Our clinical and veterinary laboratory customers purify DNA and RNA by hand, one plate at a time. We want a bench machine that does it with magnetic beads: magnetic rods in disposable sleeves carry the beads from plate to plate.

1. Process 96 samples in a run, in plates to ANSI/SLAS 1 and 4 (127.76 x 85.48 mm, wells at 9 mm pitch). Plates are up to 45 mm high, with wells from 6.8 mm across.
2. Use our existing sleeves: bore 4.2 mm, outside 4.9 mm, collar 7.2 mm. Each grips its rod with 2.5 N. The loaded sleeve rack is 50 mm high. The machine picks sleeves up and puts them back.
3. Hold eight plates or racks, loaded once per run.
4. Stir all wells at once, at 2,500 rpm or more.
5. Dispense six buffers without carry-over: 50 µl into every well of a plate within 20 s, each well within 10%.
6. Let no drips fall on other plates during transfer.
7. Supply 24 V, 20 W to one plate position for a later heated accessory.
8. Give a front opening at least 250 mm high. No door or window may need more than 35 N.
9. Let the user remove the working head without tools.
10. Stay within 1,050 mm wide, 900 mm deep and 1,000 mm high, closed and with the screen parked, and within 170 kg.
11. Carry our touch panel computer (348 x 232 x 45 mm, 3.5 kg, VESA 75) so that the user can turn it.
12. Run from a 10 A laboratory socket, 115 or 230 V, through an IEC C14 inlet, at 15 to 35 °C. Surfaces are wiped with 70% ethanol.
13. Stop motion, heating and pumping when any guard is opened. The head must not sink when power fails.
14. We expect to sell 150 a year. This is a mid-priced instrument: cost matters, but repeatable results come first.

## Design

## What 96 sleeves ask for

Fitting the sleeves takes 96 x 2.5 = 240 N, upwards on the head. Taking them off takes the same force, but that stays inside the head.

The tight fit is a 4.9 mm sleeve in a 6.8 mm well, with 0.95 mm all round. Plate, nest and rod play all come out of that, so I add them up in the check. A spring wire in each nest takes out the plate's share: it pushes on the corner opposite well A1 and holds the plate against two fixed sides.

## Eight plates inside 1,050 mm

| Question | Chosen | Rejected | Why it loses |
|---|---|---|---|
| Moving plates | Round table, 544 across, under a head that only rises and sinks | Sliding row of eight 96 mm nests | 768 mm of row plus 672 mm of travel is 1,440 mm |
| Holding beads | Fixed coil round soft-magnetic rods | Permanent magnets drawn out of the sleeves | Needs a second lift, and hollow spindles to stir the sleeves |
| Stirring | Spinning rods | Shaking the head up and down | ±2 mm at 2,500 a minute is 14 g on the whole head |
| Six buffers | Six bars of 12 nozzles | One shared bar | Must be flushed at every change |

The table stands on a ring bearing. A belt drives it at 96:16, so one station is 270° of the motor. A full 1.8° step would move a plate 1.0 mm at 190 mm radius. That is too coarse for setting the plates under the head, so the motor is microstepped.

The mains parts sit in a dry bay to the right, behind a bulkhead and a spill dam.

## A coil that the head can enter

The coil stands above the plates, so the table turns freely beneath it. Its bore is 140 mm and the head is 136 mm, which leaves 2 mm all round. At full stroke the 220 mm rods pass right through the winding, standing out 78 mm below it and 34 mm above.

The winding has 770 turns of 2.8 mm aluminium wire. At 2.4 ohms and 24 V it takes 10 A, giving 7,700 ampere-turns and 240 W. Its 525 m weigh about 8.7 kg, so it warms about 2 K a minute. From 35 °C it could reach its 90 °C cut-out in about half an hour of current, so the holding time in a run has to be worked out. Copper in the same space would add some 20 kg. I estimate 0.2 T under the tips, still to be measured.

The rods are ferritic stainless steel, soft-annealed so that they let the beads go when the current stops.

## Ninety-six rods, one motor

Equal pinions of module 0.5 with 18 teeth have a 9 mm pitch diameter, which is exactly the well pitch. Every pinion meshes with its neighbours, and one motor turns one rod at 3,000 rpm.

The motor also has to overcome grease drag in the 192 journals. At 0.62 m/s, with 0.025 mm of grease at 30 mPa s, it comes to about 7 W. The motor gives 25 W.

To remove the sleeves, a perforated plate moves 14 mm down. It meets the collars after 4 mm, and the ribs leave the rods after 9 mm.

## Lifting from behind

The lift stands behind the head, so the head can come out forwards. Its stroke is 253 mm. At the top, the rod tips are 45 mm above the shroud's lid.

A Tr12 x 3 screw needs about 0.3 N m for 240 N (240 x 0.003 / (2π x 0.365)), from a 1.2 N m motor. Its lead angle of 5° is below the friction angle of about 9°, so the head stays up without power. A belt would need a brake.

The price is a lever of 265 mm from rods to rail, or 64 N m. On a carriage 77.5 mm long that is a pair of forces of at least 820 N, and the carriage is rated at 17.8 kN. A 20 mm back plate between two gussets takes the moment to the deck. The lift is set over the coil's bore and then dowelled.

Two star knobs clamp the head to an open fork.

## Buffers and drips

A pump stroke of 100 µl shared by 12 nozzles gives 8.3 µl a well, so six strokes give 50 µl. At five strokes a second, eight rows take 9.6 s. That leaves about 1.5 s for each of the seven 9 mm steps.

The bars' slide travels 254.6 mm. The rearmost bar reaches the plate's front row with 0.8 mm to spare, and at the other end all six park over a trough.

When the rods are up, a tray slides beneath them before the table turns. Its arm leaves 53 mm over a nest.

## Openings, screen and heater

The curved window slides up behind its cover on two rods, balanced by a weight. The whole cover swings left for work on the head, and has a grip of its own beside the catch. The screen hangs on three friction joints, each with its own stops.

Two spring pins on the fixed centre post touch strips on the table at its home position. No cable limits the table's turning.

## Materials and processes at 150 a year

| Pieces | Material | Process and what it asks |
|---|---|---|
| Frame | S235 box tube | Mitre, weld; holes on flat faces |
| Panels, shroud | DC01, 2 mm | Laser, bend or roll; one bend radius |
| Cover skin, window | ABS 5 mm, PET 4 mm | Cut flat, bend hot; single curvature |
| Deck, table | 6061, 10 mm | Laser or rout, ream pin holes |
| Nest trays, mount arm | 6061 | Mill; round inside corners |
| Nest springs | 304 spring wire, 2 mm | Cut; round the top end, so that it can't tear a glove; bend the top outwards, and the foot 2° inwards |
| Rods | 430 stainless | Turn, knurl, grind |
| 95 pinions a machine | Acetal | Mould; 14,250 a year pay for the tool |
| Driving pinion | Brass | Turn, hob |
| Rod bearing plates | Acetal | Mill; all 96 journals in one set-up |
| Buffer bars, nozzles | 316 stainless | Saw, drill, braze |
| Drip tray | PVC | Mill from plate, without a seam |

Motors, rails, ring bearing, screws, pumps, sensors, power supply and screen are bought.

## Building it from the deck up

1. Weld the frame; fit feet, deck, bearing, belt drive, table and nests, each with its spring pressed in from above, in tongs that grip it just over the base, as it would buckle if pushed at its bent top.
2. Fit posts, magnet plate, coil, shroud and dispenser.
3. Fit the lift. Build the gearbox upside down, so that its second plate goes on over the rods' points, and clamp the finished head to the fork.
4. Fit trough, left wall, electrics with the drip tray, pumps, front panel with screen, and the remaining panels.
5. Hang the cover and teach the stations.

## Check against the brief

| Need | Verdict |
|---|---|
| 1. Plates | Height met for plates of 45 mm: 53 mm of room as the table turns, and 46 mm under the sleeves' collars at full stroke. Wells of 6.8 mm: to be tested. With a loose plate, plate and nest play (0.76 mm on the diagonal) and rod lean (0.13 mm) would leave only 0.06 mm for the head's play on its pins and errors in the table's position, which is too little. So a spring in each nest holds the plate against two fixed sides, set so that its wells are then centred under the rods. It presses with about 6 N, so a plate must be pushed home by hand. On its way out the plate drags on the nest with about 4.3 N (0.3 x (6 + 4.2 + 4.2), at a friction of 0.3). The nest lies loose and weighs only 5.2 N, so it may come up too and spill the plate. How a full plate goes in and lifts out past the spring, and whether the nest stays down, is to be tested. If it rises, it must be fastened to the table. The nest keeps 0.28 mm of play between its pins, so 0.54 mm is left, to be checked against the head's play, the table's errors and the wells' own tolerance |
| 2. Sleeves | Loaded rack clears by 3 mm; pick-up and return to be tested |
| 3. Eight positions | Eight nests: met, but the table turns only with the guards shut, so the plates are loaded in several goes. Whether that counts as loading once is to be asked of the buyer |
| 4. Stirring | 3,000 rpm by motor rating; to be tested with liquid |
| 5. Buffers | Separate lines; time met on paper (the seven steps have 10.4 of the 20 s, which asks only about 180 rpm of the slide's screw); evenness between nozzles, and drips from the idle bars, to be tested |
| 6. Drips | Tray covers the whole array; to be tested |
| 7. Heater supply | Met at table home only: 0.83 A through 3 A pins. Elsewhere the accessory gets no power: unless the buyer agrees to that, a slip ring must replace the pins |
| 8. Opening | Height met: 304 mm, for 250 asked. Cover about 20 N if pulled forwards at its own grip (20 N catch x 561/560), window about 16 N, side hatch about 14 N: to be tested. The window's grip would not do for the cover: there it takes 28 N if pulled square to its hinge (20 x 561/402), but 37 N if pulled straight out of its curve and 72 N if pulled forwards (20 x 561/155) |
| 9. Head | Met: two knobs, 15 turns each, and a plug |
| 10. Size, mass | Size met: 946 x 812 x 897 mm, within 1,050 x 900 x 1,000. Mass estimated at 140 to 150 kg, to be weighed |
| 11. Screen | Movement met: swings 60°, swivels 100° once it is swung out, tilts 15° each way. Sag to be tested: the panel tips the inner joint with up to 5 N m, and one disc spring's 950 N would keep a 24 mm washer pressed all round only to about 3 N m. A second disc spring, nested in the inner joint's first, doubles that to about 6 N m. The swivel joint has two as well, or it would give way first when the screen is pushed back to park. At its edge the screen then takes about 25 N to swing and 34 N to swivel, also to be tested |
| 12. Supply, surroundings | Inlet and 230 V met: 450 / (230 x 0.6) = 3.3 A of 10 A. To be tested: 115 V, where 450 W at a power factor of 0.6 would draw 6.5 A, too much for a 6.3 A fuse, so the inlet has a slow 8 A one; running at 15 and 35 °C; ethanol on the ABS. Ethanol is known to craze acrylic, so the acrylic badge must change to the panes' PET |
| 13. Guards, power loss | Missed. Sensors report to the control board, which must cut drives, heater and pumps, but no guard is locked, so cut-off and run-down time are to be tested. A board fault could drive the lift onto a hand: safety switches on the guards must cut the power to all three through a safety relay, with locks if the run-down is too long. Still to be worked out: which switches fit the window, hatch and cover, what the relay has to switch, and how the board and the coil keep their power meanwhile, so that the beads stay held. The screw holds the head by friction, also to be tested |
| 14. Cost, repeatability | Not costed: to be priced at 150 a year before release. Repeatability isn't shown: the spread between wells and between runs has to be measured |

Three trade-offs remain. A power cut releases the beads; this stays open, as the coil needs a back-up supply unless the buyer can bear a lost run. The low headroom rules out tall tubes. The open cover needs about half a metre of free bench on the left.

## Guard switches to add

The model that follows has no safety switches, safety relay or locks yet. They hold up its release, and the switches and relay even its first run under power.

design.py (build123d, millimetres) builds the pieces and their assembly, and ends with product, the parts list, where each made piece names the folder of its shop programs. Its other words: bodies: what moves as one, the first standing still; joins: how the copies of a body hold; joints: a tree, each at 0 in the pose drawn; stops: copies that meet at the end of a range; couples: gears, screws, belts and cables; cables: drawn only; order: each copy with the way it comes from, and how far; show: about six seconds of the product at work; window: a spring in windows of both bodies; yearly: how many are made in a year; spec: the ratings, loads, sizes and flows of such a product; tolerances: datums, sizes and fits that matter, by piece. Part 1 of 5:

FILE: design.py
"""Nucleic acid extractor: 96 spinning rods, a ring coil, an eight-station table and a six-line dispenser."""
from functools import cache
from math import acos, asin, atan2, cos, degrees, dist, hypot, pi, radians, sin, sqrt, tan

from build123d import *


# ---- Cabinet. The table's axis is x = y = 0.
LEFT, RIGHT, FRONT, BACK, SKIRT, TOP = -305, 615, -110, 490, 75, 890
SHEET, LIP, LIP_HOLE = 2, 20, 13  # panels, their flanges, and the screw line on these
EAVES = TOP - 3 * SHEET  # where the walls bend in under the roof
JAMB_Y, JAMB_X = 110, 256  # the opening runs aslant from the left wall to the front panel
BULKHEAD = 390
TUBE_W, TUBE_H, TUBE_WALL, FRAME_Z = 30, 50, 5, 45
FRAME = [(LEFT + SHEET, 115), (130, FRONT + SHEET), (RIGHT - SHEET, FRONT + SHEET), (RIGHT - SHEET, BACK - SHEET), (LEFT + SHEET, BACK - SHEET)]
FEET = [(-137, 46.5), (570, -93), (598, 435), (-288, 435)]
PLATE = 10  # deck, table and magnet plate
DECK_Z = FRAME_Z + TUBE_H
DECK = DECK_Z + PLATE
MONITOR, MONITOR_SIZE, MONITOR_OFF, VESA = (455, 542), (348, 232, 45), 105, 75
ROCKER, ROCKER_CUT = (534, 189), (22.2, 30.2)
CATCH, CATCH_CUT = (268, 450), (8, 26)
INLET, INLET_CUT, FAN, FAN_PITCH = (550, 170), (27.5, 32), (500, 700), 71.5
SUPPLY, BOARD, BOARD_SIZE, BOARD_OFF = (250, 200), (60, 330), (200, 130, 1.6), 10
LOOM, LOOM_D, DECK_PORT, MONITOR_PORT, PORT_D = (450, 330), 40, (-10, 420), (520, 600), 25  # cable holes
DAM = (10, BACK - FRONT - 2 * SHEET - 1, 20)  # bedded in silicone from wall to wall, it keeps spills out of the mains bay
HATCH_Y, HATCH_Z, HATCH_LAP, PANE = (152, 436), (134, 440), 10, 4
HATCH_MID = sum(HATCH_Y) / 2
HATCH_GRIP, HATCH_GRIP_R = (14, 200, 12), 8
GUIDE_Z, GUIDE_L, GUIDE_T, GUIDE_STUDS = 435, 650, 11.5, (-300, -100, 100, 300)
HATCH_TRAVEL, REBATE = 292, PANE + 0.8
SENSOR, SENSOR_PITCH, SENSOR_PAD = (28, 14, 7), 18, 8

# ---- Monitor mount: an arm swings, a knuckle swivels on it, and two ears tilt on the knuckle
MOUNT_W, MOUNT_H, MOUNT_T, MOUNT_BORE = 140, 75, 5, 8.2
SWING_L, SWING_W, SWING_H, SWING_ANGLE = 70, 48, 16, 195
KNUCKLE_W, KNUCKLE_H, KNUCKLE_L, KNUCKLE_NOSE, EAR_H, EAR_REACH = 42, 30, 32, 13, 40, 20
FRICTION_T, WASHER_T, SPRING_H, SPRING_T = 2, 1.6, 1, 0.9  # one disc spring, 1.25 high when free, presses two nylon washers with 950 N; they hold 3 N m
SPRINGS = (2, 2, 1)  # disc springs nested on the bolts of the swing, swivel and tilt joints
SWING, SWIVEL, TILT = (0, 60), (-100, 0), (-15, 15)
STOP_R, SWING_PIN, SWIVEL_PIN = 17, 30, 210  # stop pins run in arcs; their angles count from the arm

# ---- Cover and window
COVER_R, COVER_T, COVER_END, COVER_TOP, COVER_BACK = 305, 5, 338, TOP - 3.5, JAMB_Y - 5
PIVOT, COVER_OPEN = (LEFT + 12, JAMB_Y - 22), -110
HINGE_Z, HINGE_T = (SKIRT - 13, SKIRT - 1), 12  # the lower hinge block lies under the cover's floor
LINER_T, LINER_END, LINER_Z, LINER_LEG = 3, COVER_END - 4, 472, 30
WINDOW_MID, WINDOW_HALF, WINDOW_Z = 244, 64, (142, 464)
PANE_R, RAIL_T, GRIP_Z = 296, 3, (143, 154)
WINDOW_TRAVEL = WINDOW_Z[1] - GRIP_Z[1]
COVER_GRIP = ((326, 328), (300, 400))  # its angles and heights, beside the catch and below the monitor
GUIDE_R, GUIDE_D, GUIDE_ANGLES = 284, 10, (WINDOW_MID - 66.5, WINDOW_MID + 66.5)
SLIDER_Z, SLIDER_H, SLIDER_ANGLES = (185, 395), 44, (-3.4, 3.8)
WINDOW_GUARD_Z, COVER_GUARD_Z = 220, 857
WEIGHT, WEIGHT_D, WEIGHT_L = (-278, 68, 632), 40, 165
SHEAVE, SHEAVE_R = (-283, 40, 842), 18
SHEAVE_RIM, SHEAVE_ROOT, SHEAVE_W, SHEAVE_GROOVE = SHEAVE_R + 2, SHEAVE_R - 1, 9.6, 3

# ---- Table and nests
TABLE_R, TABLE_Z, STATIONS = 272, 137, 8
TABLE = TABLE_Z + PLATE
AXIS = (128, 140)  # the station under the rods
BEARING_Z, BEARING_H, HUB_D = DECK + 2, 15, 35
SPIGOT = (HUB_D - 0.03, 31, 44)  # centres pulley and table in the bearing, and stands above the table against spills
BELT_PITCH, BIG_TEETH, SMALL_TEETH, BELT_CENTRES, BELT_Z = 5, 96, 16, 146.1, 124  # HTD 5M, 600 long
BIG_R, SMALL_R = (round(n * BELT_PITCH / 2 / pi - 0.57, 1) for n in (BIG_TEETH, SMALL_TEETH))
FLAG, DRIVE_T = (0, 235), 5
SBS, SBS_R, POCKET = (85.48, 127.76), 3.2, (86.2, 128.4)  # ANSI/SLAS 1 footprint, its corners, and its nest
NEST, NEST_BASE, NEST_LEG, NEST_FLOOR, NEST_WALL, LEAD_IN = (96, 138), 5, 38, 8, 6, 1.5
NEST_SEAT = NEST_BASE + NEST_LEG + NEST_FLOOR
NEST_SPRING_D, NEST_SPRING_HOLE = 2, 6  # the wire stands in the nest's base, and has room to bend in the tray's floor
OUTLINE_IN, OUTLINE_W, OUTLINE_DEPTH = 1.5, 1.5, 0.5  # each station's outline is engraved in the table
A1_CUT = 12  # the cut corner marks well A1, and a pin there keys the nest
PITCH, ROWS, COLUMNS = 9, 8, 12  # ANSI/SLAS 4 wells
# While the table is at home, two spring pins on the centre post feed the socket in the contact block
CONTACT_BLOCK, CONTACT_FOOT, CONTACT_Y, CONTACT_Z = (62, 11, 26), (27, 7), -32, (TABLE + 13, TABLE + 21)
CONTACT_STRIP, CONTACT_X, CONTACT_GROOVE = (40, 5.8, 2), 8, (6, 1)
FINGER_W, FINGER_Y, FINGER_Z, FINGER_NOSE = 11, -18, (TABLE + 8, TABLE + 54), -27

# ---- Magnet
SHELF_X, SHELF_Y, SHELF_Z = (-42, 312), (-28, 315), 265
SHELF = SHELF_Z + PLATE
POST_D, POSTS = 28, [(0, 0), (-24, 298), (294, 299), (294, -10)]
BRACKET_X, BRACKET_Y, BRACKET_Z = (-40, 60), (-26, 24), SHELF_Z - PLATE  # on the centre post
BORE, CORE_D, COIL_D, COIL_H, CHEEK = 140, 150, 284, 108, 5
SHROUD_R, SHROUD_BACK, LID_Z = 164, 298, 408
SLOTS, SLOT_PITCH, SLOT_W, SLOT_ANGLES = 7, 18.5, 6, (8, 43)
LID_POSTS = [(AXIS[0] + x, AXIS[1] + y) for x, y in [(0, -155), (-155, 20), (155, 20), (-155, 135), (155, 135)]]

# ---- Head; heights count from the rods' tips
TIP_Z, STROKE, OVERRUN = 455, 253, 3
HEAD_D, CAP_D, HEAD_WALL = 136, 112, 4
# At full stroke the soft-annealed rods run right through the coil and nearly saturate: some 220 mT under each tip
ROD_D, ROD_L, ROD_POINT, ROD_CHAMFER = 3.95, 220, 5, 0.5
KNURL_D, KNURL_L, PINION_BORE, SPIN_SHAFT = 4, 7, 3.92, 3.175
SLEEVE_BORE, SLEEVE_D, COLLAR_D, COLLAR_Z, RIB_Z, RIB_PRESS = 4.2, 4.9, 7.2, (42, 46), (6, 10), 0.04
GEARBOX_Z, DISC, BOSS, CASE_H, GEAR_ROOM = 90, 6, 11, 30, (76, 112)
GEARBOX_TOP = GEARBOX_Z + 2 * DISC + CASE_H
PINION_Z = GEARBOX_Z + DISC + CASE_H / 2
# Teeth and journals run in a light instrument grease of 30 mPa s, which takes 7 W at 3000 rpm
MODULE, TEETH, BACKLASH, PINION_FACE, PINION_L, PINION_HUB = 0.5, 18, 0.1, 7, 7.7, 7.6
NOSE_ROOT, NOSE_D, NOSE_MOUTH, NOSE_L, RELIEF_D = 6, 5.8, 4.2, 9.7, 6.5  # a moulded pinion's ends stand free in the plates' reliefs, and one takes the gate
DOWEL_X, DOWEL_SLOT = 60, (6, 4.02)
FLANGE_Z, FLANGE_T, MOTOR_POCKET = 255, 15, 10
FLANGE_TOP = FLANGE_Z + FLANGE_T
HOUSING_L = FLANGE_Z - GEARBOX_TOP - 0.4
SHORT_PILLAR, LONG_PILLAR, MOTOR_DECK = 30, 100, 3  # both motors stand in the cap, clear of the field
MOTOR_Z = FLANGE_TOP + SHORT_PILLAR + MOTOR_DECK
DRIVE_ROD_L = MOTOR_Z - 15
STRIPPER_T, STRIP, PUSH_X = 40, 14, 45  # it starts 4 above the collars; the ribs are off the rod after 9
YOKE_Z = ROD_L + 2 + STRIP
PUSH_RODS, HEAD_POSTS = [(-PUSH_X, 0), (PUSH_X, 0)], [(x, y) for x in (-50, 50) for y in (-29, 29)]
DRIVEN = (PITCH / 2, 3.5 * PITCH)  # the rod that the motor turns
DECK_PILLARS, LEAD_HOLE = [(DRIVEN[0] + x, DRIVEN[1]) for x in (-23, 23)], (30, -32)
KNOBS, HEAD_PINS, CAP_PILLARS = [(-76, 38), (76, 38)], [(-80, 14), (80, 14)], [(-34, 16), (34, -16)]

# ---- Lift: rail and screw run inside a slotted square tube, and the motor drives them from below
LIFT_W, LIFT_WALL, LIFT_Y, LIFT_Z, LIFT_SLOT = 80, 10, 335, (222, 806), 16
CROWN_H, FOOT_H, SLOT_COVER, SLOT_COVER_Y = 32, 19, (24, 1), LIFT_Y - 7.5
FOOT_Z = LIFT_Z[0] - FOOT_H
BELL_D, BELL_H, BELL_BORE, BELL_PILOT, BELL_FLOOR, BELL_FLAT, BELL_WINDOW, BELL_WINDOW_Z = 80, 66, 52.1, 38.2, 6, 32, (32, 44, 8), 30  # the coupling's housing
COLUMN_Y, COLUMN_W, COLUMN_T, COLUMN_H = LIFT_Y + LIFT_W, 100, 20, 438
GUSSET_T, GUSSET_W, TOE_L, TOE_H = 20, 70, 125, 50
FORK_T = 15
FORK_Z = TIP_Z + FLANGE_Z - FORK_T
BRIDGE_Y, BRIDGE_T, BRIDGE_H, BRIDGE_GROOVE = LIFT_Y - 10, 9, 110, 4
SADDLE_T, SADDLE_H = 15, 130
SADDLE_Y, SADDLE_Z = BRIDGE_Y - SADDLE_T, FORK_Z - SADDLE_H / 2
NUT_BLOCK, NUT_BLOCK_Y = (56, 29, 90), LIFT_Y + LIFT_WALL + 1
LIFT_SCREW, LIFT_LEAD = (AXIS[0], NUT_BLOCK_Y + 15), 3  # Tr12 x 3 locks itself, so the head stays up without power
LIFT_RAIL_Y, LIFT_RAIL_Z, LIFT_RAIL_L = COLUMN_Y - LIFT_WALL, SADDLE_Z + (OVERRUN - STROKE) / 2, 340
STOP_D, NEMA23_PITCH = 8, 47.14

# ---- The two screw slides; x counts from the face that carries them, the magnet plate's edge or the bulkhead
SLIDE_T, RAIL_Y, RAIL_Z, SCREW_X, SCREW_Z = 5, 25, 322, -23, 360
BLOCK_Z, BLOCK_T, CARRIAGE_L, CARRIAGE_X, RIDER_X, ARM_T = 304, 12, 45.4, -18, -32, 5
LONG_RAIL, SHORT_RAIL, BLOCK_R = 300, 285, 22
HOME_Y = RAIL_Y + CARRIAGE_L / 2
LINES, BAR_PITCH, BAR_D, BAR_BORE, BAR_L, BAR_Z, BAR_SHIFT = 6, 14, 12, 3, 122, 292, 13
BAR_X, BAR_Y = -AXIS[1], AXIS[0]  # two stations on from the rods
NOZZLE_D, NOZZLE_WALL, NOZZLE_L, NOZZLE_SEAT, INLET_THREAD = 1.6, 0.5, 16, 1.65, 7
BAR_THREAD, BAR_STUD_IN = 8.5, 7  # brazed studs shut the bars' ends
BAR_PIN_Z, BAR_PIN_IN, BAR_PIN_SEAT = (-4, 4), 4, 1.98  # two pins in the inner cheek aim each bar's nozzles
PUMP_X, PUMP_PITCH, PUMP_Y, PUMP_Z = -108, 28.5, 462, 170
TROUGH, TROUGH_Y, TROUGH_T, TROUGH_RIM = (136, 100, 140), 320, 3, 5
TRAY, TRAY_Z, TRAY_FLOOR, TRAY_PIN_X, TRAY_ARM_T = (90, 120, 7), 254, 3, (-52, 52), 3
TRAY_DROP = 12  # the tray's slide lies so much lower than the dispenser's
TRAY_PARK = 123  # behind the rods; at the other end of its travel the tray stands out in front, and lifts off its two pins

X, Y, Z = Vector(1, 0, 0), Vector(0, 1, 0), Vector(0, 0, 1)
CUT = Mode.SUBTRACT
FLIP = Rot(180, 0, 0)
COARSE = {3: 0.5, 4: 0.7, 5: 0.8, 6: 1, 8: 1.25, 10: 1.5}
PRESS = 0.03  # a dowel's hole is reamed so much under size, and its mate so much over
CLEARANCE = {2.9: 3.4, 3: 3.4, 4: 4.5, 5: 5.5, 6: 6.6}
STANDARDS = {"Cap": "ISO4762 M", "Button": "ISO7380 M", "Sunk": "ISO10642 M", "Set": "ISO4026 M", "Tapping": "TAPPING "}


def polar(r, angle, z=0):
    return Vector(r * cos(radians(angle)), r * sin(radians(angle)), z)


def row(count, pitch, middle=0):
    return [middle + (k - (count - 1) / 2) * pitch for k in range(count)]


def corners(a, b, middle=(0, 0)):
    return [(u, v) for u in row(2, a, middle[0]) for v in row(2, b, middle[1])]


def facing(point, way, x_dir=None):
    return Plane(point, x_dir=x_dir, z_dir=way).location


def heading(k):
    (x0, y0), (x1, y1) = FRAME[k % 5], FRAME[(k + 1) % 5]
    return degrees(atan2(y1 - y0, x1 - x0))


# ---- Places of the sub-assemblies and of repeated pieces
WELLS = [(x, y) for x in row(ROWS, PITCH) for y in row(COLUMNS, PITCH)]
TUBES = [Pos(*FRAME[k], FRAME_Z + TUBE_H / 2) * Rot(Z=heading(k)) * Pos(Y=TUBE_W / 2) for k in range(5)]
NESTS = [Rot(Z=k * 360 / STATIONS) * Pos(*AXIS, TABLE) for k in range(STATIONS)]
NEST_KEY = (A1_CUT / 2 - NEST[0] / 2 - 1.7, NEST[1] / 2 - A1_CUT / 2 + 1.7)
NEST_SPRING = Pos(SBS[0] / 2 - SBS_R, SBS_R - SBS[1] / 2) * Rot(Z=-45) * Pos(X=SBS_R + NEST_SPRING_D / 2 + 0.01)  # at the corner opposite A1
NEST_PINS = [n * Pos(x, y, -8) for n in NESTS for x, y in corners(NEST[0] + 4.4, 90) + [(0, y) for y in row(2, NEST[1] + 4.4)] + [NEST_KEY]]
TROUGH_PINS = [Pos(BAR_X + x, TROUGH_Y + y, DECK - 8) for x, y in corners(TROUGH[0] + 5, 70) + corners(110, TROUGH[1] + 5)]
COLUMN_PINS = [Pos(x, COLUMN_Y + COLUMN_T / 2, DECK - 8) for x in row(2, 84, AXIS[0])]
HEAD, COIL = Pos(*AXIS, TIP_Z), Pos(*AXIS, SHELF)
# Dowels, by the piece that they are pressed into; the hanger's keeps the cord on the sheave
PINS = {"Table": NEST_PINS, "Deck": TROUGH_PINS + COLUMN_PINS, "Fork": [HEAD * Pos(x, y, FLANGE_Z - 10) for x, y in HEAD_PINS],
        "Saddle": [Pos(x, SADDLE_Y + SADDLE_T / 2, FORK_Z - 8) for x in row(2, 44, AXIS[0])],
        "Sheave hanger": [facing(Vector(SHEAVE) + (-3, 0, SHEAVE_RIM + 2.5), X)]}
TRAY_TRAVEL = SHORT_RAIL - CARRIAGE_L
SLIDES = [Pos(X=SHELF_X[0]), Pos(BULKHEAD, AXIS[1] + TRAY_PARK - TRAY_TRAVEL - HOME_Y, -TRAY_DROP)]
SLIDE_ENDS = [s * Pos(Y=RAIL_Y + n) for s, n in zip(SLIDES, (LONG_RAIL, SHORT_RAIL))]
SLIDE_MOTORS = [e * facing((SCREW_X, BLOCK_T, SCREW_Z), -Y, X) for e in SLIDE_ENDS]
RIDERS = [s * Pos(Y=y) for s, y in zip(SLIDES, (BAR_Y - BAR_SHIFT, HOME_Y + TRAY_TRAVEL - TRAY_PARK))]
BARS = [Pos(BAR_X, y, BAR_Z) for y in row(LINES, BAR_PITCH, BAR_Y)]
BAR_ENDS, BAR_PINS = [facing(s * BAR_L / 2 * X, s * X) for s in (-1, 1)], [facing((BAR_L / 2, 0, z), X) for z in BAR_PIN_Z]
PUMPS = [Pos(x, PUMP_Y, PUMP_Z) for x in row(LINES, PUMP_PITCH, PUMP_X)]
GUIDE_RODS = [tuple(polar(GUIDE_R, a))[:2] for a in GUIDE_ANGLES] + [WEIGHT[:2]]
SLIDERS = [Rot(Z=a) * Pos(Z=z) * turn for a, turn in zip(GUIDE_ANGLES, (FLIP, Rot())) for z in SLIDER_Z]
GUIDES = [Pos(LEFT + SHEET, y, GUIDE_Z) * turn for y, turn in ((HATCH_Y[0] - 17, Rot()), (HATCH_Y[1] + 17, FLIP))]
HATCH_STRIKE = Pos(LEFT + SHEET + PANE, HATCH_MID, HATCH_Z[1] + HATCH_LAP)
HATCH_CATCH = facing((LEFT + SHEET, HATCH_MID, HATCH_STRIKE.position.Z + 2 * SHEET + HATCH_TRAVEL + 8), X, Y)  # holds the hatch up
STUDS = [g * facing((-SHEET, 0, z), X) for g in GUIDES for z in GUIDE_STUDS] + [HATCH_CATCH * Pos(x, 0, -SHEET) for x in row(2, 42)]
HINGE = Pos(*FRAME[0]) * Rot(Z=heading(0))
ON_MONITOR = facing((MONITOR[0], FRONT - MONITOR_OFF, MONITOR[1]), -Y, X)
EARS, EAR_SPAN = [ON_MONITOR, ON_MONITOR * Rot(Z=180)], KNUCKLE_W + 2 * FRICTION_T + 2 * SHEET
TILT_AXIS = facing(ON_MONITOR.position + EAR_REACH * Y, X, Y)
KNUCKLE = Pos(TILT_AXIS.position + (0, KNUCKLE_L, -KNUCKLE_H / 2))
SWING_ARM = KNUCKLE * Rot(Z=SWING_ANGLE) * Pos(-SWING_L, 0, -FRICTION_T - SWING_H)
MOUNT = Pos(SWING_ARM.position - FRICTION_T * Z)
MOUNT_PINS = [Pos(polar(STOP_R, SWING_ANGLE + SWING_PIN, -MOUNT_T)), Pos(polar(STOP_R, SWING_ANGLE + SWIVEL_PIN, -8))]  # in bracket and knuckle
FRICTION_WASHERS = [SWING_ARM * Pos(x, 0, z) for x in (0, SWING_L) for z in (-FRICTION_T, SWING_H)] + [TILT_AXIS * turn * Pos(Z=KNUCKLE_W / 2) for turn in (Rot(), FLIP)]
CLAMPS = [(SWING_ARM * Pos(Z=SWING_H + FRICTION_T), SWING_H + 2 * FRICTION_T + MOUNT_T), (KNUCKLE * Pos(Z=KNUCKLE_H), KNUCKLE_H + SWING_H + 2 * FRICTION_T),
          (TILT_AXIS * Pos(Z=EAR_SPAN / 2), EAR_SPAN)]  # where each joint's bolt enters, and what it grips
LIFT_MOTOR, THRUST_BEARING = Pos(*LIFT_SCREW, FOOT_Z - BELL_H) * Rot(Z=180), Pos(*LIFT_SCREW, LIFT_Z[0])
JAW_COUPLING = LIFT_MOTOR * Pos(Z=BELL_WINDOW_Z)
JAW_HUBS = [JAW_COUPLING, JAW_COUPLING * Rot(Y=180)]
LIFT_NUT = Pos(*LIFT_SCREW, SADDLE_Z + NUT_BLOCK[2] / 2)
LIFT_STOPS = [facing((AXIS[0] + s * LIFT_W / 2, LIFT_SCREW[1], z), -s * X) for s in (-1, 1) for z in row(2, STROKE + OVERRUN + NUT_BLOCK[2] + STOP_D, LIFT_RAIL_Z)]
CONTACT_STRIPS = [facing((CONTACT_X, CONTACT_Y - CONTACT_GROOVE[1], z), Y, X) for z in CONTACT_Z]
SPRING_PINS = [facing((0, FINGER_NOSE, z), -Y, X) for z in CONTACT_Z]
TABLE_SOCKET = facing((-20, CONTACT_Y - CONTACT_BLOCK[1], TABLE + 15), -Y, X)
HOMES = [Pos(*FLAG, DECK), facing((AXIS[0] + 24, LIFT_Y, FORK_Z + 11), -Y, Z)]
HOMES += [s * facing((-SLIDE_T, y, 295), -X, Y) for s, y in zip(SLIDES, (HOME_Y, HOME_Y + TRAY_TRAVEL))]
HOMES += [HEAD * facing((30, 0, FLANGE_Z), -Z, Y)]  # table, lift, dispenser, tray and stripper
GUARDS = [facing((LEFT + COVER_T + SENSOR_PAD, 41, WINDOW_GUARD_Z), X, Z), facing((LEFT + SHEET, HATCH_MID, HATCH_Z[0] - HATCH_LAP - 9), X, Y),
          facing((CATCH[0] - 1, FRONT, COVER_GUARD_Z), -Y, Z)]  # window, hatch and cover
GUARD_STUDS = [g * Pos(x, 0, -SHEET) for g in GUARDS[1:] for x in row(2, SENSOR_PITCH)]
GUARD_MAGNETS = [Rot(Z=WINDOW_MID - WINDOW_HALF - 5) * facing((PANE_R - PANE, 0, WINDOW_GUARD_Z), -X), GUARDS[1] * Pos(0, 14, PANE),
                 Pos(CATCH[0] - 1, FRONT - 12, COVER_TOP - PLATE) * FLIP]
ON_BOARD = facing((BULKHEAD + BOARD_OFF, *BOARD), X, Y)
BOARD_HOLES = [(x, y) for x in row(3, 95, BOARD_SIZE[0] / 2) for y in row(2, 120, BOARD_SIZE[1] / 2)]
ON_SUPPLY = facing((BULKHEAD + SHEET, *SUPPLY), X, -Y)
ON_ROCKER = facing((ROCKER[0], FRONT - 1, ROCKER[1]), -Y, X)
PORTS = [facing((BULKHEAD, *LOOM), X), facing((MONITOR_PORT[0], FRONT, MONITOR_PORT[1]), Y)]
WALL_BARBS = [facing((pump.position.X, BACK, PUMP_Z + 112), Y) for pump in PUMPS]
# The inlet's earth has a stud of its own; from three more, two wires each go to the supply, the panels round the mains, and deck and frame
EARTHED = [("Bulkhead", facing((BULKHEAD, y, 150), X, Z)) for y in row(4, -40, 30)] + [
    ("Back wall", facing((500, BACK, 150), -Y, Z)), ("Front panel", facing((550, FRONT, 400), Y, -Z)),
    ("Right wall", facing((RIGHT, 60, 150), -X, Z)), ("Roof", facing((520, 50, TOP), -Z, -X))]
FRAME_EARTH, LOCK_WASHER, LUG_T = (RIGHT - SHEET - TUBE_W / 2, 0), 0.8, 1.6
EARTH_SEATS = [stud * Pos(Z=SHEET) for _, stud in EARTHED] + [facing((*FRAME_EARTH, DECK), Z, -X)]
LUG_STACKS = [[seat * Pos(Z=LOCK_WASHER + n * LUG_T) * Rot(Z=90 * n) for n in range(2 if 1 <= k <= 3 else 1)] for k, seat in enumerate(EARTH_SEATS)]
LUGS = sum(LUG_STACKS, [])
TIE_OFF = 23
TIES = [facing((x, BACK - SHEET, LOOM[1]), -Y, X) for x in (215, 30)] + [facing((BULKHEAD, 400, 600), -X, Z), facing((540, 190, DECK), Z, Y)]


class Screws:
    """A set of like screws: the way that the heads face, the points where they bear, and the places where the set repeats."""
    sets = []

    def __init__(self, kind, d, length, way, points, repeats=(Location(),)):
        self.kind, self.d, self.length, self.name = kind, d, length, f"{kind} screw {d}x{length}"
        self.seats = [facing(p, way) for p in points]
        self.places = [r * s for r in repeats for s in self.seats]
        before = sum(len(s.places) for s in Screws.sets if s.name == self.name)
        self.copies = [f"{self.name}-{before + k + 1}" for k in range(len(self.places))]
        Screws.sets.append(self)


def panel_screws(way, points):
    return Screws("Button", 4, 8, way, points)


SKIRT_ROW, SEAM_ROWS = SKIRT + 11, (160, 490, 820)
front_screws = panel_screws(-Y, [(x, FRONT, SKIRT_ROW) for x in row(3, 143, 453)])
left_screws = panel_screws(-X, [(LEFT, y, SKIRT_ROW) for y in row(3, 160, 295)])
right_screws = panel_screws(X, [(RIGHT, y, SKIRT_ROW) for y in row(3, 250, 190)] + [(RIGHT, FRONT + LIP_HOLE, z) for z in SEAM_ROWS])
back_screws = panel_screws(Y, [(x, BACK, SKIRT_ROW) for x in row(3, 400, 155)]
                           + [(x, BACK, z) for x in (LEFT + LIP_HOLE, BULKHEAD + LIP_HOLE) for z in SEAM_ROWS])
corner_screws = panel_screws(Y, [(RIGHT - LIP_HOLE, BACK, z) for z in SEAM_ROWS])
roof_screws = panel_screws(Z, [(x, y, TOP) for x, y in [(LEFT + LIP_HOLE, 430), (-100, BACK - LIP_HOLE), (300, BACK - LIP_HOLE), (RIGHT - LIP_HOLE, 430),
                                                        (RIGHT - LIP_HOLE, -50), (320, FRONT + LIP_HOLE), (550, FRONT + LIP_HOLE)]])
bulkhead_screws = panel_screws(Z, [(BULKHEAD + LIP_HOLE, y, DECK + SHEET) for y in (-50, 30, 440)])
stay_screws = panel_screws(-Y, [(BULKHEAD + LIP_HOLE, FRONT, z) for z in row(2, 180, MONITOR[1])])
vesa_screws = Screws("Button", 4, 8, -Z, [(VESA / 2, y, -SHEET) for y in row(2, VESA)], EARS)
bracket_screws = Screws("Button", 4, 6, Y, [(x, FRONT + SHEET - MOUNT.position.Y, z) for x, z in corners(MOUNT_W - 20, 40, (0, 28 - MOUNT_H))], [MOUNT])
clamp_screws = [Screws("Cap", 8, grip + 15, Z, [(0, 0, WASHER_T + SPRING_H + (n - 1) * SPRING_T)], [seat]) for (seat, grip), n in zip(CLAMPS, SPRINGS)]
leaf_screws = Screws("Button", 4, 12, Z, [(LEFT + LIP_HOLE, y, TOP + 5) for y in (145, 170)])
hinge_screws = Screws("Cap", 5, 20, -Y, [(x, -HINGE_T, sum(HINGE_Z) / 2) for x in (48, 78)], [HINGE])
earth_screws = Screws("Cap", 4, 20, Z, [(*FRAME_EARTH, DECK + LOCK_WASHER + LUG_T)])
deck_screws = Screws("Cap", 5, 16, Z, [(x, y, DECK) for x, y in [(-200, 79), (200, -93), (520, -93), (-230, 473), (250, 473), (520, 473)]])
fan_screws = Screws("Button", 4, 35, Y, [(x, BACK, z) for x, z in corners(FAN_PITCH, FAN_PITCH, FAN)])
supply_screws = Screws("Button", 4, 6, -Z, [(x, y, -SHEET) for x, y in corners(150, 50)], [ON_SUPPLY])
board_screws = Screws("Cap", 3, 8, Z, [(x, y, BOARD_SIZE[2]) for x, y in BOARD_HOLES], [ON_BOARD])

race_screws = Screws("Cap", 4, 20, Z, [polar(41.5, 45 * k, BEARING_Z + BEARING_H - 4.4) for k in range(8)])
hub_screws = Screws("Sunk", 4, 35, Z, [polar(22.5, 45 * k, TABLE) for k in range(8)])
drive_screws = Screws("Cap", 5, 10, -Z, [(x, y, -5) for x, y in corners(NEMA23_PITCH, NEMA23_PITCH)], [Pos(0, BELT_CENTRES, DECK)])
tension_screws = Screws("Cap", 5, 12, Z, [(x, y, DECK + DRIVE_T) for x, y in corners(90, 40, (0, BELT_CENTRES))])
nest_screws = Screws("Sunk", 4, 50, Z, [(x, y, NEST_SEAT - 0.2) for x, y in corners(44, 116)], NESTS)
post_screws = Screws("Cap", 6, 20, -Z, [(x, y, DECK_Z) for x, y in POSTS])
shelf_screws = Screws("Sunk", 6, 20, Z, [(x, y, SHELF) for x, y in POSTS[1:]])
centre_screws = Screws("Sunk", 6, 20, Z, [(0, 0, SHELF_Z)])
corbel_screws = Screws("Cap", 5, 20, Z, [(x, y, SHELF) for x, y in [(-30, 12), (-30, -16), (28, -16)]])
coil_screws = Screws("Sunk", 4, 14, -Z, [polar(110, 45 + 90 * k, -PLATE) for k in range(4)], [COIL])
spacer_screws = Screws("Sunk", 4, 20, -Z, [(x, y, SHELF_Z) for x, y in LID_POSTS])
lid_screws = panel_screws(Z, [(x, y, LID_Z + SHEET) for x, y in LID_POSTS])
finger_screws = Screws("Cap", 3, 12, -Y, [(0, FINGER_Y, TABLE + z) for z in (36, 48)])
contact_screws = Screws("Sunk", 4, 14, Z, [(x, CONTACT_Y - 20, TABLE + CONTACT_FOOT[1]) for x in (-9, 22)])
strip_screws = Screws("Cap", 3, 12, -Y, [(11, CONTACT_Y - CONTACT_BLOCK[1], z) for z in CONTACT_Z])
home_screws = Screws("Sunk", 3, 12, Z, [(x, 0, SENSOR[2]) for x in row(2, SENSOR_PITCH)], HOMES)

column_screws = Screws("Cap", 6, 20, -Z, [(x, COLUMN_Y + COLUMN_T / 2, DECK_Z) for x in row(2, 60, AXIS[0])])
GUSSETS = [Pos(x, COLUMN_Y, DECK) for x in row(2, COLUMN_W + GUSSET_T, AXIS[0])]
GUSSET_ROWS = (60, 220, 380)
heel_screws = Screws("Cap", 6, 20, -Z, [(0, COLUMN_T / 2, -PLATE)], GUSSETS)
toe_screws = Screws("Cap", 6, 60, Z, [(0, 10 - TOE_L, TOE_H)], GUSSETS)
gusset_screws = [Screws("Cap", 6, 30, s * X, [(AXIS[0] + s * (COLUMN_W / 2 + GUSSET_T), COLUMN_Y + COLUMN_T / 2, DECK + z) for z in GUSSET_ROWS]) for s in (-1, 1)]
housing_screws = Screws("Cap", 6, 30, Y, [(x, COLUMN_Y + COLUMN_T, z) for x in row(2, 44, AXIS[0]) for z in row(3, 130, 395)])
lift_rail_screws = Screws("Cap", 5, 16, -Y, [(AXIS[0], LIFT_RAIL_Y - 9, z) for z in row(6, 60, LIFT_RAIL_Z)])
carriage_screws = Screws("Cap", 5, 20, -Y, [(x, NUT_BLOCK_Y + 14, z) for x, z in corners(32, 36, (AXIS[0], SADDLE_Z))])
lift_nut_screws = Screws("Cap", 3, 12, Z, [polar(11.5, 45 + 90 * k, 5) for k in range(4)], [LIFT_NUT])
bridge_screws = Screws("Sunk", 4, 14, -Y, [(AXIS[0], BRIDGE_Y + BRIDGE_GROOVE, z) for z in row(4, 24, SADDLE_Z)])
saddle_screws = Screws("Cap", 5, 16, -Y, [(x, SADDLE_Y + 7, z) for x, z in corners(56, 70, (AXIS[0], SADDLE_Z))])
fork_screws = Screws("Cap", 6, 30, Z, [(x, SADDLE_Y + SADDLE_T / 2, FORK_Z + FORK_T) for x in row(4, 22, AXIS[0])])
LIFT_CORNERS = corners(LIFT_W - 12, LIFT_W - 12, (AXIS[0], LIFT_Y + LIFT_W / 2))
crown_screws = Screws("Sunk", 4, 40, Z, [(x, y, LIFT_Z[1] + CROWN_H) for x, y in LIFT_CORNERS])
foot_screws = Screws("Sunk", 4, 30, -Z, [(x, y, FOOT_Z) for x, y in LIFT_CORNERS])
slot_screws = panel_screws(-Y, [(AXIS[0], SLOT_COVER_Y - SLOT_COVER[1], z) for z in (LIFT_Z[0] - 9, LIFT_Z[1] + 9)])
thrust_screws = Screws("Cap", 4, 20, -Z, [polar(21, 45 + 90 * k, -FOOT_H - 10) for k in range(4)], [THRUST_BEARING])  # FK10
lift_motor_screws = Screws("Cap", 5, 80, -Z, [(x, y, -5) for x, y in corners(NEMA23_PITCH, NEMA23_PITCH)], [LIFT_MOTOR])
jaw_screws = Screws("Set", 4, 5, Y, [(0, 8.5, -11.5)], JAW_HUBS)
NUTS = [HEAD * Pos(Z=YOKE_Z + PLATE)] + [r * facing((SCREW_X, -15, SCREW_Z), -Y, Z) for r in RIDERS]
nut_screws = [Screws("Cap", 3, 10, Z, [(x, 0, 3.5) for x in (-8, 8)], [n]) for n in NUTS]

# Set screws, and all screws in the head, go in with thread locker
gearbox_screws = Screws("Sunk", 4, 40, -Z, [(x, y, GEARBOX_Z + DISC) for x, y in HEAD_POSTS], [HEAD])
plate_screws = [Screws("Cap", 4, 16, s * Z, [(x, y, z + 0.8 * s) for x, y in corners(104, 30)], [HEAD]) for s, z in ((-1, GEARBOX_Z), (1, GEARBOX_TOP))]
pillar_screws = Screws("Cap", 4, 12, Z, [(x, y, MOTOR_Z) for x, y in DECK_PILLARS], [HEAD])
spin_screws = Screws("Cap", 3, 6, -Z, [(x, DRIVEN[1], MOTOR_Z - MOTOR_DECK) for x in row(2, 25, DRIVEN[0])], [HEAD])
COUPLING = HEAD * Pos(*DRIVEN, DRIVE_ROD_L + 1)
coupling_screws = Screws("Set", 3, 4, Y, [(0, 4 + ROD_D / 2, -5), (0, 4 + SPIN_SHAFT / 2, 5)], [COUPLING])
stripper_screws = Screws("Sunk", 3, 20, -Z, [(x, 0, GEARBOX_Z - PLATE) for x in (-PUSH_X, PUSH_X)], [HEAD])
yoke_screws = Screws("Cap", 3, 20, Z, [(x, 0, YOKE_Z + PLATE) for x in (-PUSH_X, PUSH_X)], [HEAD])
strip_motor_screws = Screws("Cap", 3, 8, -Z, [(x, y, FLANGE_Z) for x, y in corners(31, 31)], [HEAD])
flange_screws = Screws("Sunk", 4, 25, Z, [(x, y, FLANGE_TOP) for x, y in HEAD_POSTS], [HEAD])
cap_screws = Screws("Button", 4, 12, Z, [(x, y, FLANGE_TOP + LONG_PILLAR + HEAD_WALL) for x, y in CAP_PILLARS], [HEAD])

slide_screws = [Screws("Cap", 4, 12, -X, [(-SLIDE_T, y, z) for y in row(3, 110, 140)], [s]) for s, z in zip(SLIDES, (SHELF_Z + PLATE / 2, SHELF + PLATE))]
rail_screws = [Screws("Cap", 3, 8, -X, [(-SLIDE_T - 3.5, y, RAIL_Z) for y in row(6, 50, RAIL_Y + n / 2)], [s]) for s, n in zip(SLIDES, (LONG_RAIL, SHORT_RAIL))]
end_screws = Screws("Sunk", 4, 14, X, [(0, RAIL_Y - BLOCK_T / 2, z) for z in row(2, 24, RAIL_Z)], SLIDES)
block_screws = Screws("Sunk", 4, 14, X, [(0, BLOCK_T / 2, z) for z in row(2, 24, RAIL_Z)], SLIDE_ENDS)
slide_motor_screws = Screws("Cap", 3, 16, -Y, [(x, 0, z) for x, z in corners(26, 26, (SCREW_X, SCREW_Z))], SLIDE_ENDS)  # NEMA 14
rider_screws = [Screws("Cap", 3, 17 + t, -X, [(RIDER_X - t, y, z) for y, z in corners(20, 20, (0, RAIL_Z))], [r]) for r, t in zip(RIDERS, (ARM_T, TRAY_ARM_T))]
pump_screws = Screws("Cap", 3, 8, -Z, [(x, 0, -SHEET) for x in (-7, 7)], PUMPS)
ledge_screws = panel_screws(Y, [(x, BACK, PUMP_Z - 20) for x in row(2, 140, PUMP_X)])

rod_screws = [Screws("Sunk", 4, 20, way, [(x, y, z) for x, y in GUIDE_RODS]) for way, z in ((-Z, SKIRT), (Z, COVER_TOP))]
hanger_screws = Screws("Sunk", 4, 20, Z, [(SHEAVE[0] + 11, y, COVER_TOP) for y in row(2, 16, SHEAVE[1])])
slider_screws = Screws("Tapping", 2.9, 13, polar(1, -2), [polar(PANE_R, -2, z) for z in (-13, 13)], SLIDERS)
grip_screws = Screws("Tapping", 2.9, 16, -X, [(PANE_R - PANE, 0, sum(GRIP_Z) / 2)], [Rot(Z=a) for a in row(2, 18, WINDOW_MID)])
hatch_screws = Screws("Tapping", 2.9, 13, X, [(LEFT + SHEET + PANE, y, HATCH_Z[0] + HATCH_GRIP[2] / 2) for y in row(2, 150, HATCH_MID)])
guard_screws = Screws("Tapping", 2.9, 13, Z, [(x, 0, SENSOR[2]) for x in row(2, SENSOR_PITCH)], GUARDS[:1])


def behind(seats, grip=2 * SHEET):
    return [seat * Pos(Z=-grip) * FLIP for seat in seats]


CLINCHED = {"Left wall": behind(back_screws.seats[3:6] + roof_screws.seats[:1]) + behind(leaf_screws.seats, 5 + 2 * SHEET),
            "Back wall": behind(roof_screws.seats[1:3]), "Right wall": behind(corner_screws.seats + roof_screws.seats[3:5]),
            "Front panel": behind(right_screws.seats[3:] + roof_screws.seats[5:]), "Pump ledge": behind(ledge_screws.seats),
            "Bulkhead": behind(back_screws.seats[6:] + stay_screws.seats) + behind(slide_screws[1].places, SLIDE_T + SHEET)}
CLINCH_NUTS = [(panel, place) for panel, places in CLINCHED.items() for place in places]


# ---- Features that many pieces share; those that return nothing work on the part being built
def block(xs, ys, zs, mode=Mode.ADD):
    with Locations((sum(xs) / 2, sum(ys) / 2, sum(zs) / 2)):
        Box(xs[1] - xs[0], ys[1] - ys[0], zs[1] - zs[0], mode=mode)


def slab(width, depth, z0, z1, mode=Mode.ADD):
    block(row(2, width), row(2, depth), (z0, z1), mode)


def disc(d, z0, z1, at=((0, 0),), mode=Mode.ADD):
    with Locations(*[(x, y, (z0 + z1) / 2) for x, y in at]):
        Cylinder(d / 2, z1 - z0, mode=mode)


def bore(d, z0, z1, at=((0, 0),)):
    disc(d, z0, z1, at, CUT)


@cache
def turned(*profile):
    with BuildPart() as p:
        with BuildSketch(Plane.XZ):
            Polygon(*profile, align=None)
        revolve(axis=Axis.Z)
    return p.part


def tap(d, depth, places):
    """A thread of that depth below each place, with its core hole and drill point."""
    core, floor = (d - COARSE[d]) / 2, -depth - 2 * COARSE[d]
    tool = turned((0, 0), (d / 2, 0), (d / 2, -depth), (core, -depth), (core, floor), (0, floor - 0.6 * core))
    with Locations(*places):
        add(tool, mode=CUT)


def blind(d, depth, places):
    """A hole of that depth below each place, with its drill point."""
    with Locations(*places):
        add(turned((0, 0), (d / 2, 0), (d / 2, -depth), (0, -depth - 0.3 * d)), mode=CUT)


def spots(places):
    return [tuple(place.position)[:2] for place in places]


def tapped(*sets, placed=False):
    """The threads or pilot holes for sets of screws; placed: at every repeat."""
    for s in sets:
        places = s.places if placed else s.seats
        if s.kind == "Tapping":
            blind(2.3, s.length + 1, places)
        else:
            tap(s.d, s.length + 2 * COARSE[s.d], places)


def cleared(*sets, placed=False, counterbore=0):
    """The clearance holes for sets of screws."""
    for s in sets:
        with Locations(*(s.places if placed else s.seats)):
            bore(CLEARANCE[s.d] + 0.5 * (s.kind == "Button"), -s.length, 0.5)  # bent panels need more play
            if s.kind == "Sunk":
                add(turned((0, 0.5), (1.12 * s.d + 0.5, 0.5), (0, -1.12 * s.d)), mode=CUT)
            if counterbore:
                bore(counterbore, 0, s.length)


def clinch_holes(panel):
    for d, z, places in ((5.4, -SHEET, CLINCH_NUTS), (4, 0, EARTHED)):
        for place in [place for name, place in places if name == panel]:
            with Locations(place):
                bore(d, z, z + SHEET)


def flange(start, end, out, up, height=LIP, t=SHEET):
    """A square bend and its leg, on the edge start-end of a sheet's outer face."""
    with BuildPart() as p:
        with BuildSketch(Plane(start, x_dir=out, z_dir=out.cross(up))):
            with BuildLine():
                RadiusArc((0, 0), (2 * t, 2 * t), -2 * t)
                Polyline((2 * t, 2 * t), (2 * t, height), (t, height), (t, 2 * t))
                RadiusArc((t, 2 * t), (0, t), t)
                Line((0, t), (0, 0))
            make_face()
        run = Vector(end) - Vector(start)
        extrude(amount=run.length, dir=run.normalized())
    return p.part


def band(radii, angles, zs, corner=0):
    """A part of a ring about z, with its four corners rounded."""
    with BuildPart() as p:
        with BuildSketch(Plane.XZ.rotated((0, 0, angles[0]))):
            with Locations((sum(radii) / 2, sum(zs) / 2)):
                Rectangle(radii[1] - radii[0], zs[1] - zs[0])
        revolve(axis=Axis.Z, revolution_arc=angles[1] - angles[0])
        if corner:
            fillet(p.edges().filter_by(GeomType.LINE).filter_by(Plane.XY), corner)
    return p.part


def tube(outer, inner, length):
    with BuildPart() as p:
        disc(outer, 0, length)
        if inner:
            bore(inner, 0, length)
    return p.part


def post(d, length, thread, depth=12):
    with BuildPart() as p:
        disc(d, 0, length)
        tap(thread, depth, [FLIP, Pos(Z=length)])
    return p.part


# ---- Base
def mitres(k):
    return [(heading(n) - heading(n - 1)) % 360 / 2 for n in (k, k + 1)]


def tube_length(k):
    return dist(FRAME[k], FRAME[(k + 1) % 5])


def make_frame_tube(k):
    start, end = mitres(k)
    with BuildPart() as p:
        with BuildSketch(Plane.YZ):
            Rectangle(TUBE_W, TUBE_H)
            Rectangle(TUBE_W - 2 * TUBE_WALL, TUBE_H - 2 * TUBE_WALL, mode=CUT)
        extrude(amount=tube_length(k))
        split(bisect_by=Plane((0, -TUBE_W / 2), z_dir=polar(1, -start)))
        split(bisect_by=Plane((tube_length(k), -TUBE_W / 2), z_dir=polar(-1, end)))
        with Locations(TUBES[k].inverse()):
            tapped(deck_screws, earth_screws, (hinge_screws, front_screws, right_screws, back_screws, left_screws)[k], placed=True)
            bore(13, FRAME_Z, FRAME_Z + TUBE_WALL, FEET)
    return p.part


def make_deck():
    with BuildPart() as p:
        with BuildSketch(Plane.XY.offset(DECK_Z)) as s:
            Polygon(*FRAME, align=None)
            offset(amount=-1, kind=Kind.INTERSECTION)
            Circle(60)
            fillet(s.vertices(), 5)
            with Locations((0, BELT_CENTRES)):
                RectangleRounded(62, 70, 5, mode=CUT)
            with Locations(LIFT_SCREW):
                RectangleRounded(62, 62, 5, mode=CUT)
        extrude(amount=PLATE)
        bore(PORT_D, DECK_Z, DECK, [DECK_PORT])
        bore(4 - PRESS, DECK_Z, DECK, spots(PINS["Deck"]))
        cleared(deck_screws, earth_screws, post_screws, column_screws, heel_screws, placed=True)
        tapped(home_screws, placed=True)
        for s in (race_screws, tension_screws, bulkhead_screws, toe_screws):  # tapped right through
            bore(s.d, DECK_Z, DECK, spots(s.places))
    return p.part


# ---- Cabinet
def make_left_wall():
    y0, y1 = JAMB_Y + 2 * SHEET, BACK - 3 * SHEET
    with BuildPart() as p:
        block((LEFT, LEFT + SHEET), (y0, y1), (SKIRT, EAVES))
        add(flange((LEFT, y0, DECK + 1), (LEFT, y0, EAVES - 2), -Y, X))
        add(flange((LEFT, y1, DECK + 1), (LEFT, y1, EAVES - 2), Y, X))
        add(flange((LEFT, y0 + 4, EAVES), (LEFT, y1 - 4, EAVES), Z, X))
        with BuildSketch(Plane.YZ.offset(LEFT)):
            with Locations((HATCH_MID, sum(HATCH_Z) / 2)):
                RectangleRounded(HATCH_Y[1] - HATCH_Y[0], HATCH_Z[1] - HATCH_Z[0], 8)
        extrude(amount=SHEET, mode=CUT)
        with Locations(*STUDS, *GUARD_STUDS[:2]):
            bore(3, 0, SHEET)
        cleared(left_screws)
        clinch_holes("Left wall")
    return p.part


def make_right_wall():
    y0, y1 = FRONT + 2 * SHEET, BACK - 3 * SHEET
    with BuildPart() as p:
        block((RIGHT - SHEET, RIGHT), (y0, y1), (SKIRT, EAVES))
        add(flange((RIGHT, y1, DECK + 1), (RIGHT, y1, EAVES - 2), Y, -X))
        add(flange((RIGHT, y0 + LIP, EAVES), (RIGHT, y1 - 4, EAVES), Z, -X))
        cleared(right_screws)
        clinch_holes("Right wall")
    return p.part


def make_back_wall():
    with BuildPart() as p:
        block((LEFT, RIGHT), (BACK - SHEET, BACK), (SKIRT, EAVES))
        add(flange((LEFT + LIP + 1, BACK, EAVES), (RIGHT - LIP - 1, BACK, EAVES), Z, -Y))
        with BuildSketch(Plane.XZ.offset(-BACK)):
            with Locations(INLET):
                Rectangle(*INLET_CUT)  # IEC 60320 C14
            with Locations(FAN), GridLocations(0, 8, 1, 8):
                SlotOverall(62, 5)
        extrude(amount=SHEET, mode=CUT)
        with Locations(*WALL_BARBS):
            bore(CLEARANCE[5], -SHEET, 0)
        cleared(back_screws, corner_screws, ledge_screws, fan_screws)
        clinch_holes("Back wall")
    return p.part

def make_front_panel():
    x1 = RIGHT - 3 * SHEET
    with BuildPart() as p:
        block((JAMB_X, x1), (FRONT, FRONT + SHEET), (SKIRT, EAVES))
        add(flange((x1, FRONT, DECK + 1), (x1, FRONT, EAVES - 2), X, Y))
        add(flange((JAMB_X, FRONT, EAVES), (x1 - 2, FRONT, EAVES), Z, Y))
        with BuildSketch(Plane.XZ.offset(-FRONT)):
            with Locations(ROCKER):
                Rectangle(*ROCKER_CUT)
            with Locations(CATCH):
                Rectangle(*CATCH_CUT)
        extrude(amount=-SHEET, mode=CUT)
        with Locations(PORTS[1]):
            bore(PORT_D, 0, SHEET)
        with Locations(*GUARD_STUDS[2:]):
            bore(3, 0, SHEET)
        cleared(front_screws, stay_screws, bracket_screws, placed=True)
        clinch_holes("Front panel")
    return p.part


def make_bulkhead():
    y0, y1, z0 = FRONT + 3 * SHEET, BACK - 3 * SHEET, DECK + 2 * SHEET
    with BuildPart() as p:
        block((BULKHEAD, BULKHEAD + SHEET), (y0, y1), (z0, EAVES))
        add(flange((BULKHEAD, y0, z0 + 4), (BULKHEAD, y0, EAVES), -Y, X))
        add(flange((BULKHEAD, y1, z0 + 4), (BULKHEAD, y1, EAVES), Y, X))
        add(flange((BULKHEAD, y0 + 4, z0), (BULKHEAD, y1 - 4, z0), -Z, X))
        with BuildSketch(Plane.YZ.offset(BULKHEAD)):
            with Locations((300, 740)), GridLocations(24, 55, 13, 4):
                SlotOverall(45, 6, rotation=90)
        extrude(amount=SHEET, mode=CUT)
        with Locations(PORTS[0]):
            bore(LOOM_D, 0, SHEET)
        with Locations(ON_BOARD):
            bore(4.2, -BOARD_OFF, 0, BOARD_HOLES)
        with Locations(*home_screws.places[6:8]):
            bore(CLEARANCE[4], -home_screws.length - SHEET, 0)  # room for the tips of the tray sensor's screws
        cleared(bulkhead_screws, supply_screws, placed=True)
        clinch_holes("Bulkhead")
    return p.part


def make_spill_dam():
    return make_box(*DAM)


def make_roof():
    a, b = Vector(LEFT, JAMB_Y + 4.5, TOP), Vector(JAMB_X + 12, FRONT, TOP)
    along = (b - a).normalized()
    with BuildPart() as p:
        with BuildSketch(Plane.XY.offset(TOP)):
            Polygon((a.X, a.Y), (b.X, b.Y), (RIGHT, FRONT), (RIGHT, BACK), (LEFT, BACK), align=None)
            with Locations((300, 200)), GridLocations(70, 24, 2, 21):
                SlotOverall(60, 6, mode=CUT)
        extrude(amount=-SHEET)
        add(flange(a + 36 * along, b - 16 * along, along.cross(Z), -Z))
        cleared(roof_screws, leaf_screws)
        clinch_holes("Roof")
    return p.part


def stop_slot(x, angles, pin, mode=Mode.ADD):
    """The arc about (x, 0) whose ends stop a pin at these angles."""
    play = degrees(0.25 / STOP_R)
    with BuildLine(mode=Mode.PRIVATE):
        arc = CenterArc((x, 0), STOP_R, angles[0] + play, angles[1] - angles[0] - 2 * play)
    SlotArc(arc.edge(), pin + 0.5, mode=mode)


def make_monitor_bracket():
    (x0, x1), y = row(2, MOUNT_W), FRONT - MOUNT.position.Y - 2 * MOUNT_T
    with BuildPart() as p:
        with BuildSketch() as s:
            Polygon((x0, y), (x0, y - 20), (-20, -SWING_W / 2), (20, -SWING_W / 2), (x1, y - 20), (x1, y), align=None)
            fillet(s.vertices().sort_by(Axis.Y)[:4], 10)
            Circle(MOUNT_BORE / 2, mode=CUT)
        extrude(amount=-MOUNT_T)
        add(flange((x0, y, 0), (x1, y, 0), Y, -Z, MOUNT_H, MOUNT_T))
        bore(6 - PRESS, -MOUNT_T, 0, spots(MOUNT_PINS[:1]))
        with Locations(*bracket_screws.seats):
            bore(4, -SHEET - MOUNT_T, 0)
    return p.part


def arm_blank():
    with BuildPart() as p:
        with BuildSketch():
            SlotCenterPoint((SWING_L / 2, 0), (SWING_L, 0), SWING_W)
        extrude(amount=SWING_H)
        bore(MOUNT_BORE, 0, SWING_H, [(0, 0), (SWING_L, 0)])
    return p.part


def make_monitor_arm():
    with BuildPart() as p:
        add(arm_blank())
        with BuildSketch():
            stop_slot(0, [SWING_PIN - end for end in SWING[::-1]], 6)
            stop_slot(SWING_L, [SWIVEL_PIN + end for end in SWIVEL], 6)
        extrude(amount=SWING_H, mode=CUT)
    return p.part


def make_monitor_knuckle():
    with BuildPart() as p:
        block(row(2, KNUCKLE_W), (-KNUCKLE_L - KNUCKLE_NOSE, KNUCKLE_W / 2), (0, KNUCKLE_H))
        fillet(p.edges().filter_by(Axis.Z).group_by(Axis.Y)[-1], 12)
        bore(MOUNT_BORE, 0, KNUCKLE_H)
        blind(6 - PRESS, 18, [MOUNT_PINS[1] * FLIP])
        with Locations(KNUCKLE.inverse() * TILT_AXIS):
            bore(MOUNT_BORE, *row(2, KNUCKLE_W))
            bore(4 - PRESS, *row(2, KNUCKLE_W), [(STOP_R, 0)])
    return p.part


def make_monitor_ear():  # VESA 75
    x, (y0, y1), root = EAR_SPAN / 2 + SHEET, row(2, EAR_H), 10
    with BuildPart() as p:
        block((x, VESA / 2 + 8), row(2, VESA + 16), (-SHEET, 0))
        fillet(p.edges().filter_by(Axis.Z), 4)
        add(flange((x, y0, 0), (x, y1, 0), -X, -Z, root))
        with BuildSketch(Plane((EAR_SPAN / 2, 0, -EAR_REACH), x_dir=-Z, z_dir=X)) as s:
            Polygon((root - EAR_REACH, y0), (STOP_R + 7, -9), (STOP_R + 7, 9), (root - EAR_REACH, y1), align=None)
            fillet(s.vertices().group_by(Axis.X)[-1], 4)
            Circle(MOUNT_BORE / 2, mode=CUT)
            stop_slot(0, TILT, 4, CUT)
        extrude(amount=-SHEET)
        cleared(vesa_screws)
    return p.part


def make_badge():
    with BuildPart() as p:
        with BuildSketch():
            RectangleRounded(181, 28, 1.5)
        extrude(amount=2)
    return p.part


def make_switch_plate():
    with BuildPart() as p:
        with BuildSketch():
            with Locations((0, 18.5)):
                RectangleRounded(41, 97, 2)
            Rectangle(ROCKER_CUT[0], ROCKER_CUT[1] + 1.2, mode=CUT)  # passes the switch's barbs
        extrude(amount=-1)
    return p.part


def make_control_board():
    with BuildPart() as p:
        Box(*BOARD_SIZE, align=Align.MIN)
        bore(3.2, 0, BOARD_SIZE[2], BOARD_HOLES)
    return p.part


def make_hatch_pane():
    with BuildPart() as p:
        with BuildSketch(Plane.YZ.offset(LEFT + SHEET)):
            with Locations((HATCH_MID, sum(HATCH_Z) / 2)):
                RectangleRounded(HATCH_Y[1] - HATCH_Y[0] + 2 * HATCH_LAP, HATCH_Z[1] - HATCH_Z[0] + 2 * HATCH_LAP, 3)
        extrude(amount=PANE)
        cleared(hatch_screws)
    return p.part


def make_hatch_grip():
    with BuildPart() as p:
        block((LEFT + SHEET - HATCH_GRIP[0], LEFT + SHEET), row(2, HATCH_GRIP[1], HATCH_MID), (HATCH_Z[0], HATCH_Z[0] + HATCH_GRIP[2]))
        fillet(p.edges().filter_by(Axis.Z).group_by(Axis.X)[0], HATCH_GRIP_R)
        tapped(hatch_screws)
    return p.part


GUIDE_SECTION = [(0, -7), (GUIDE_T, -7), (GUIDE_T, 15), (REBATE, 15), (REBATE, 6.3), (0, 6.3)]
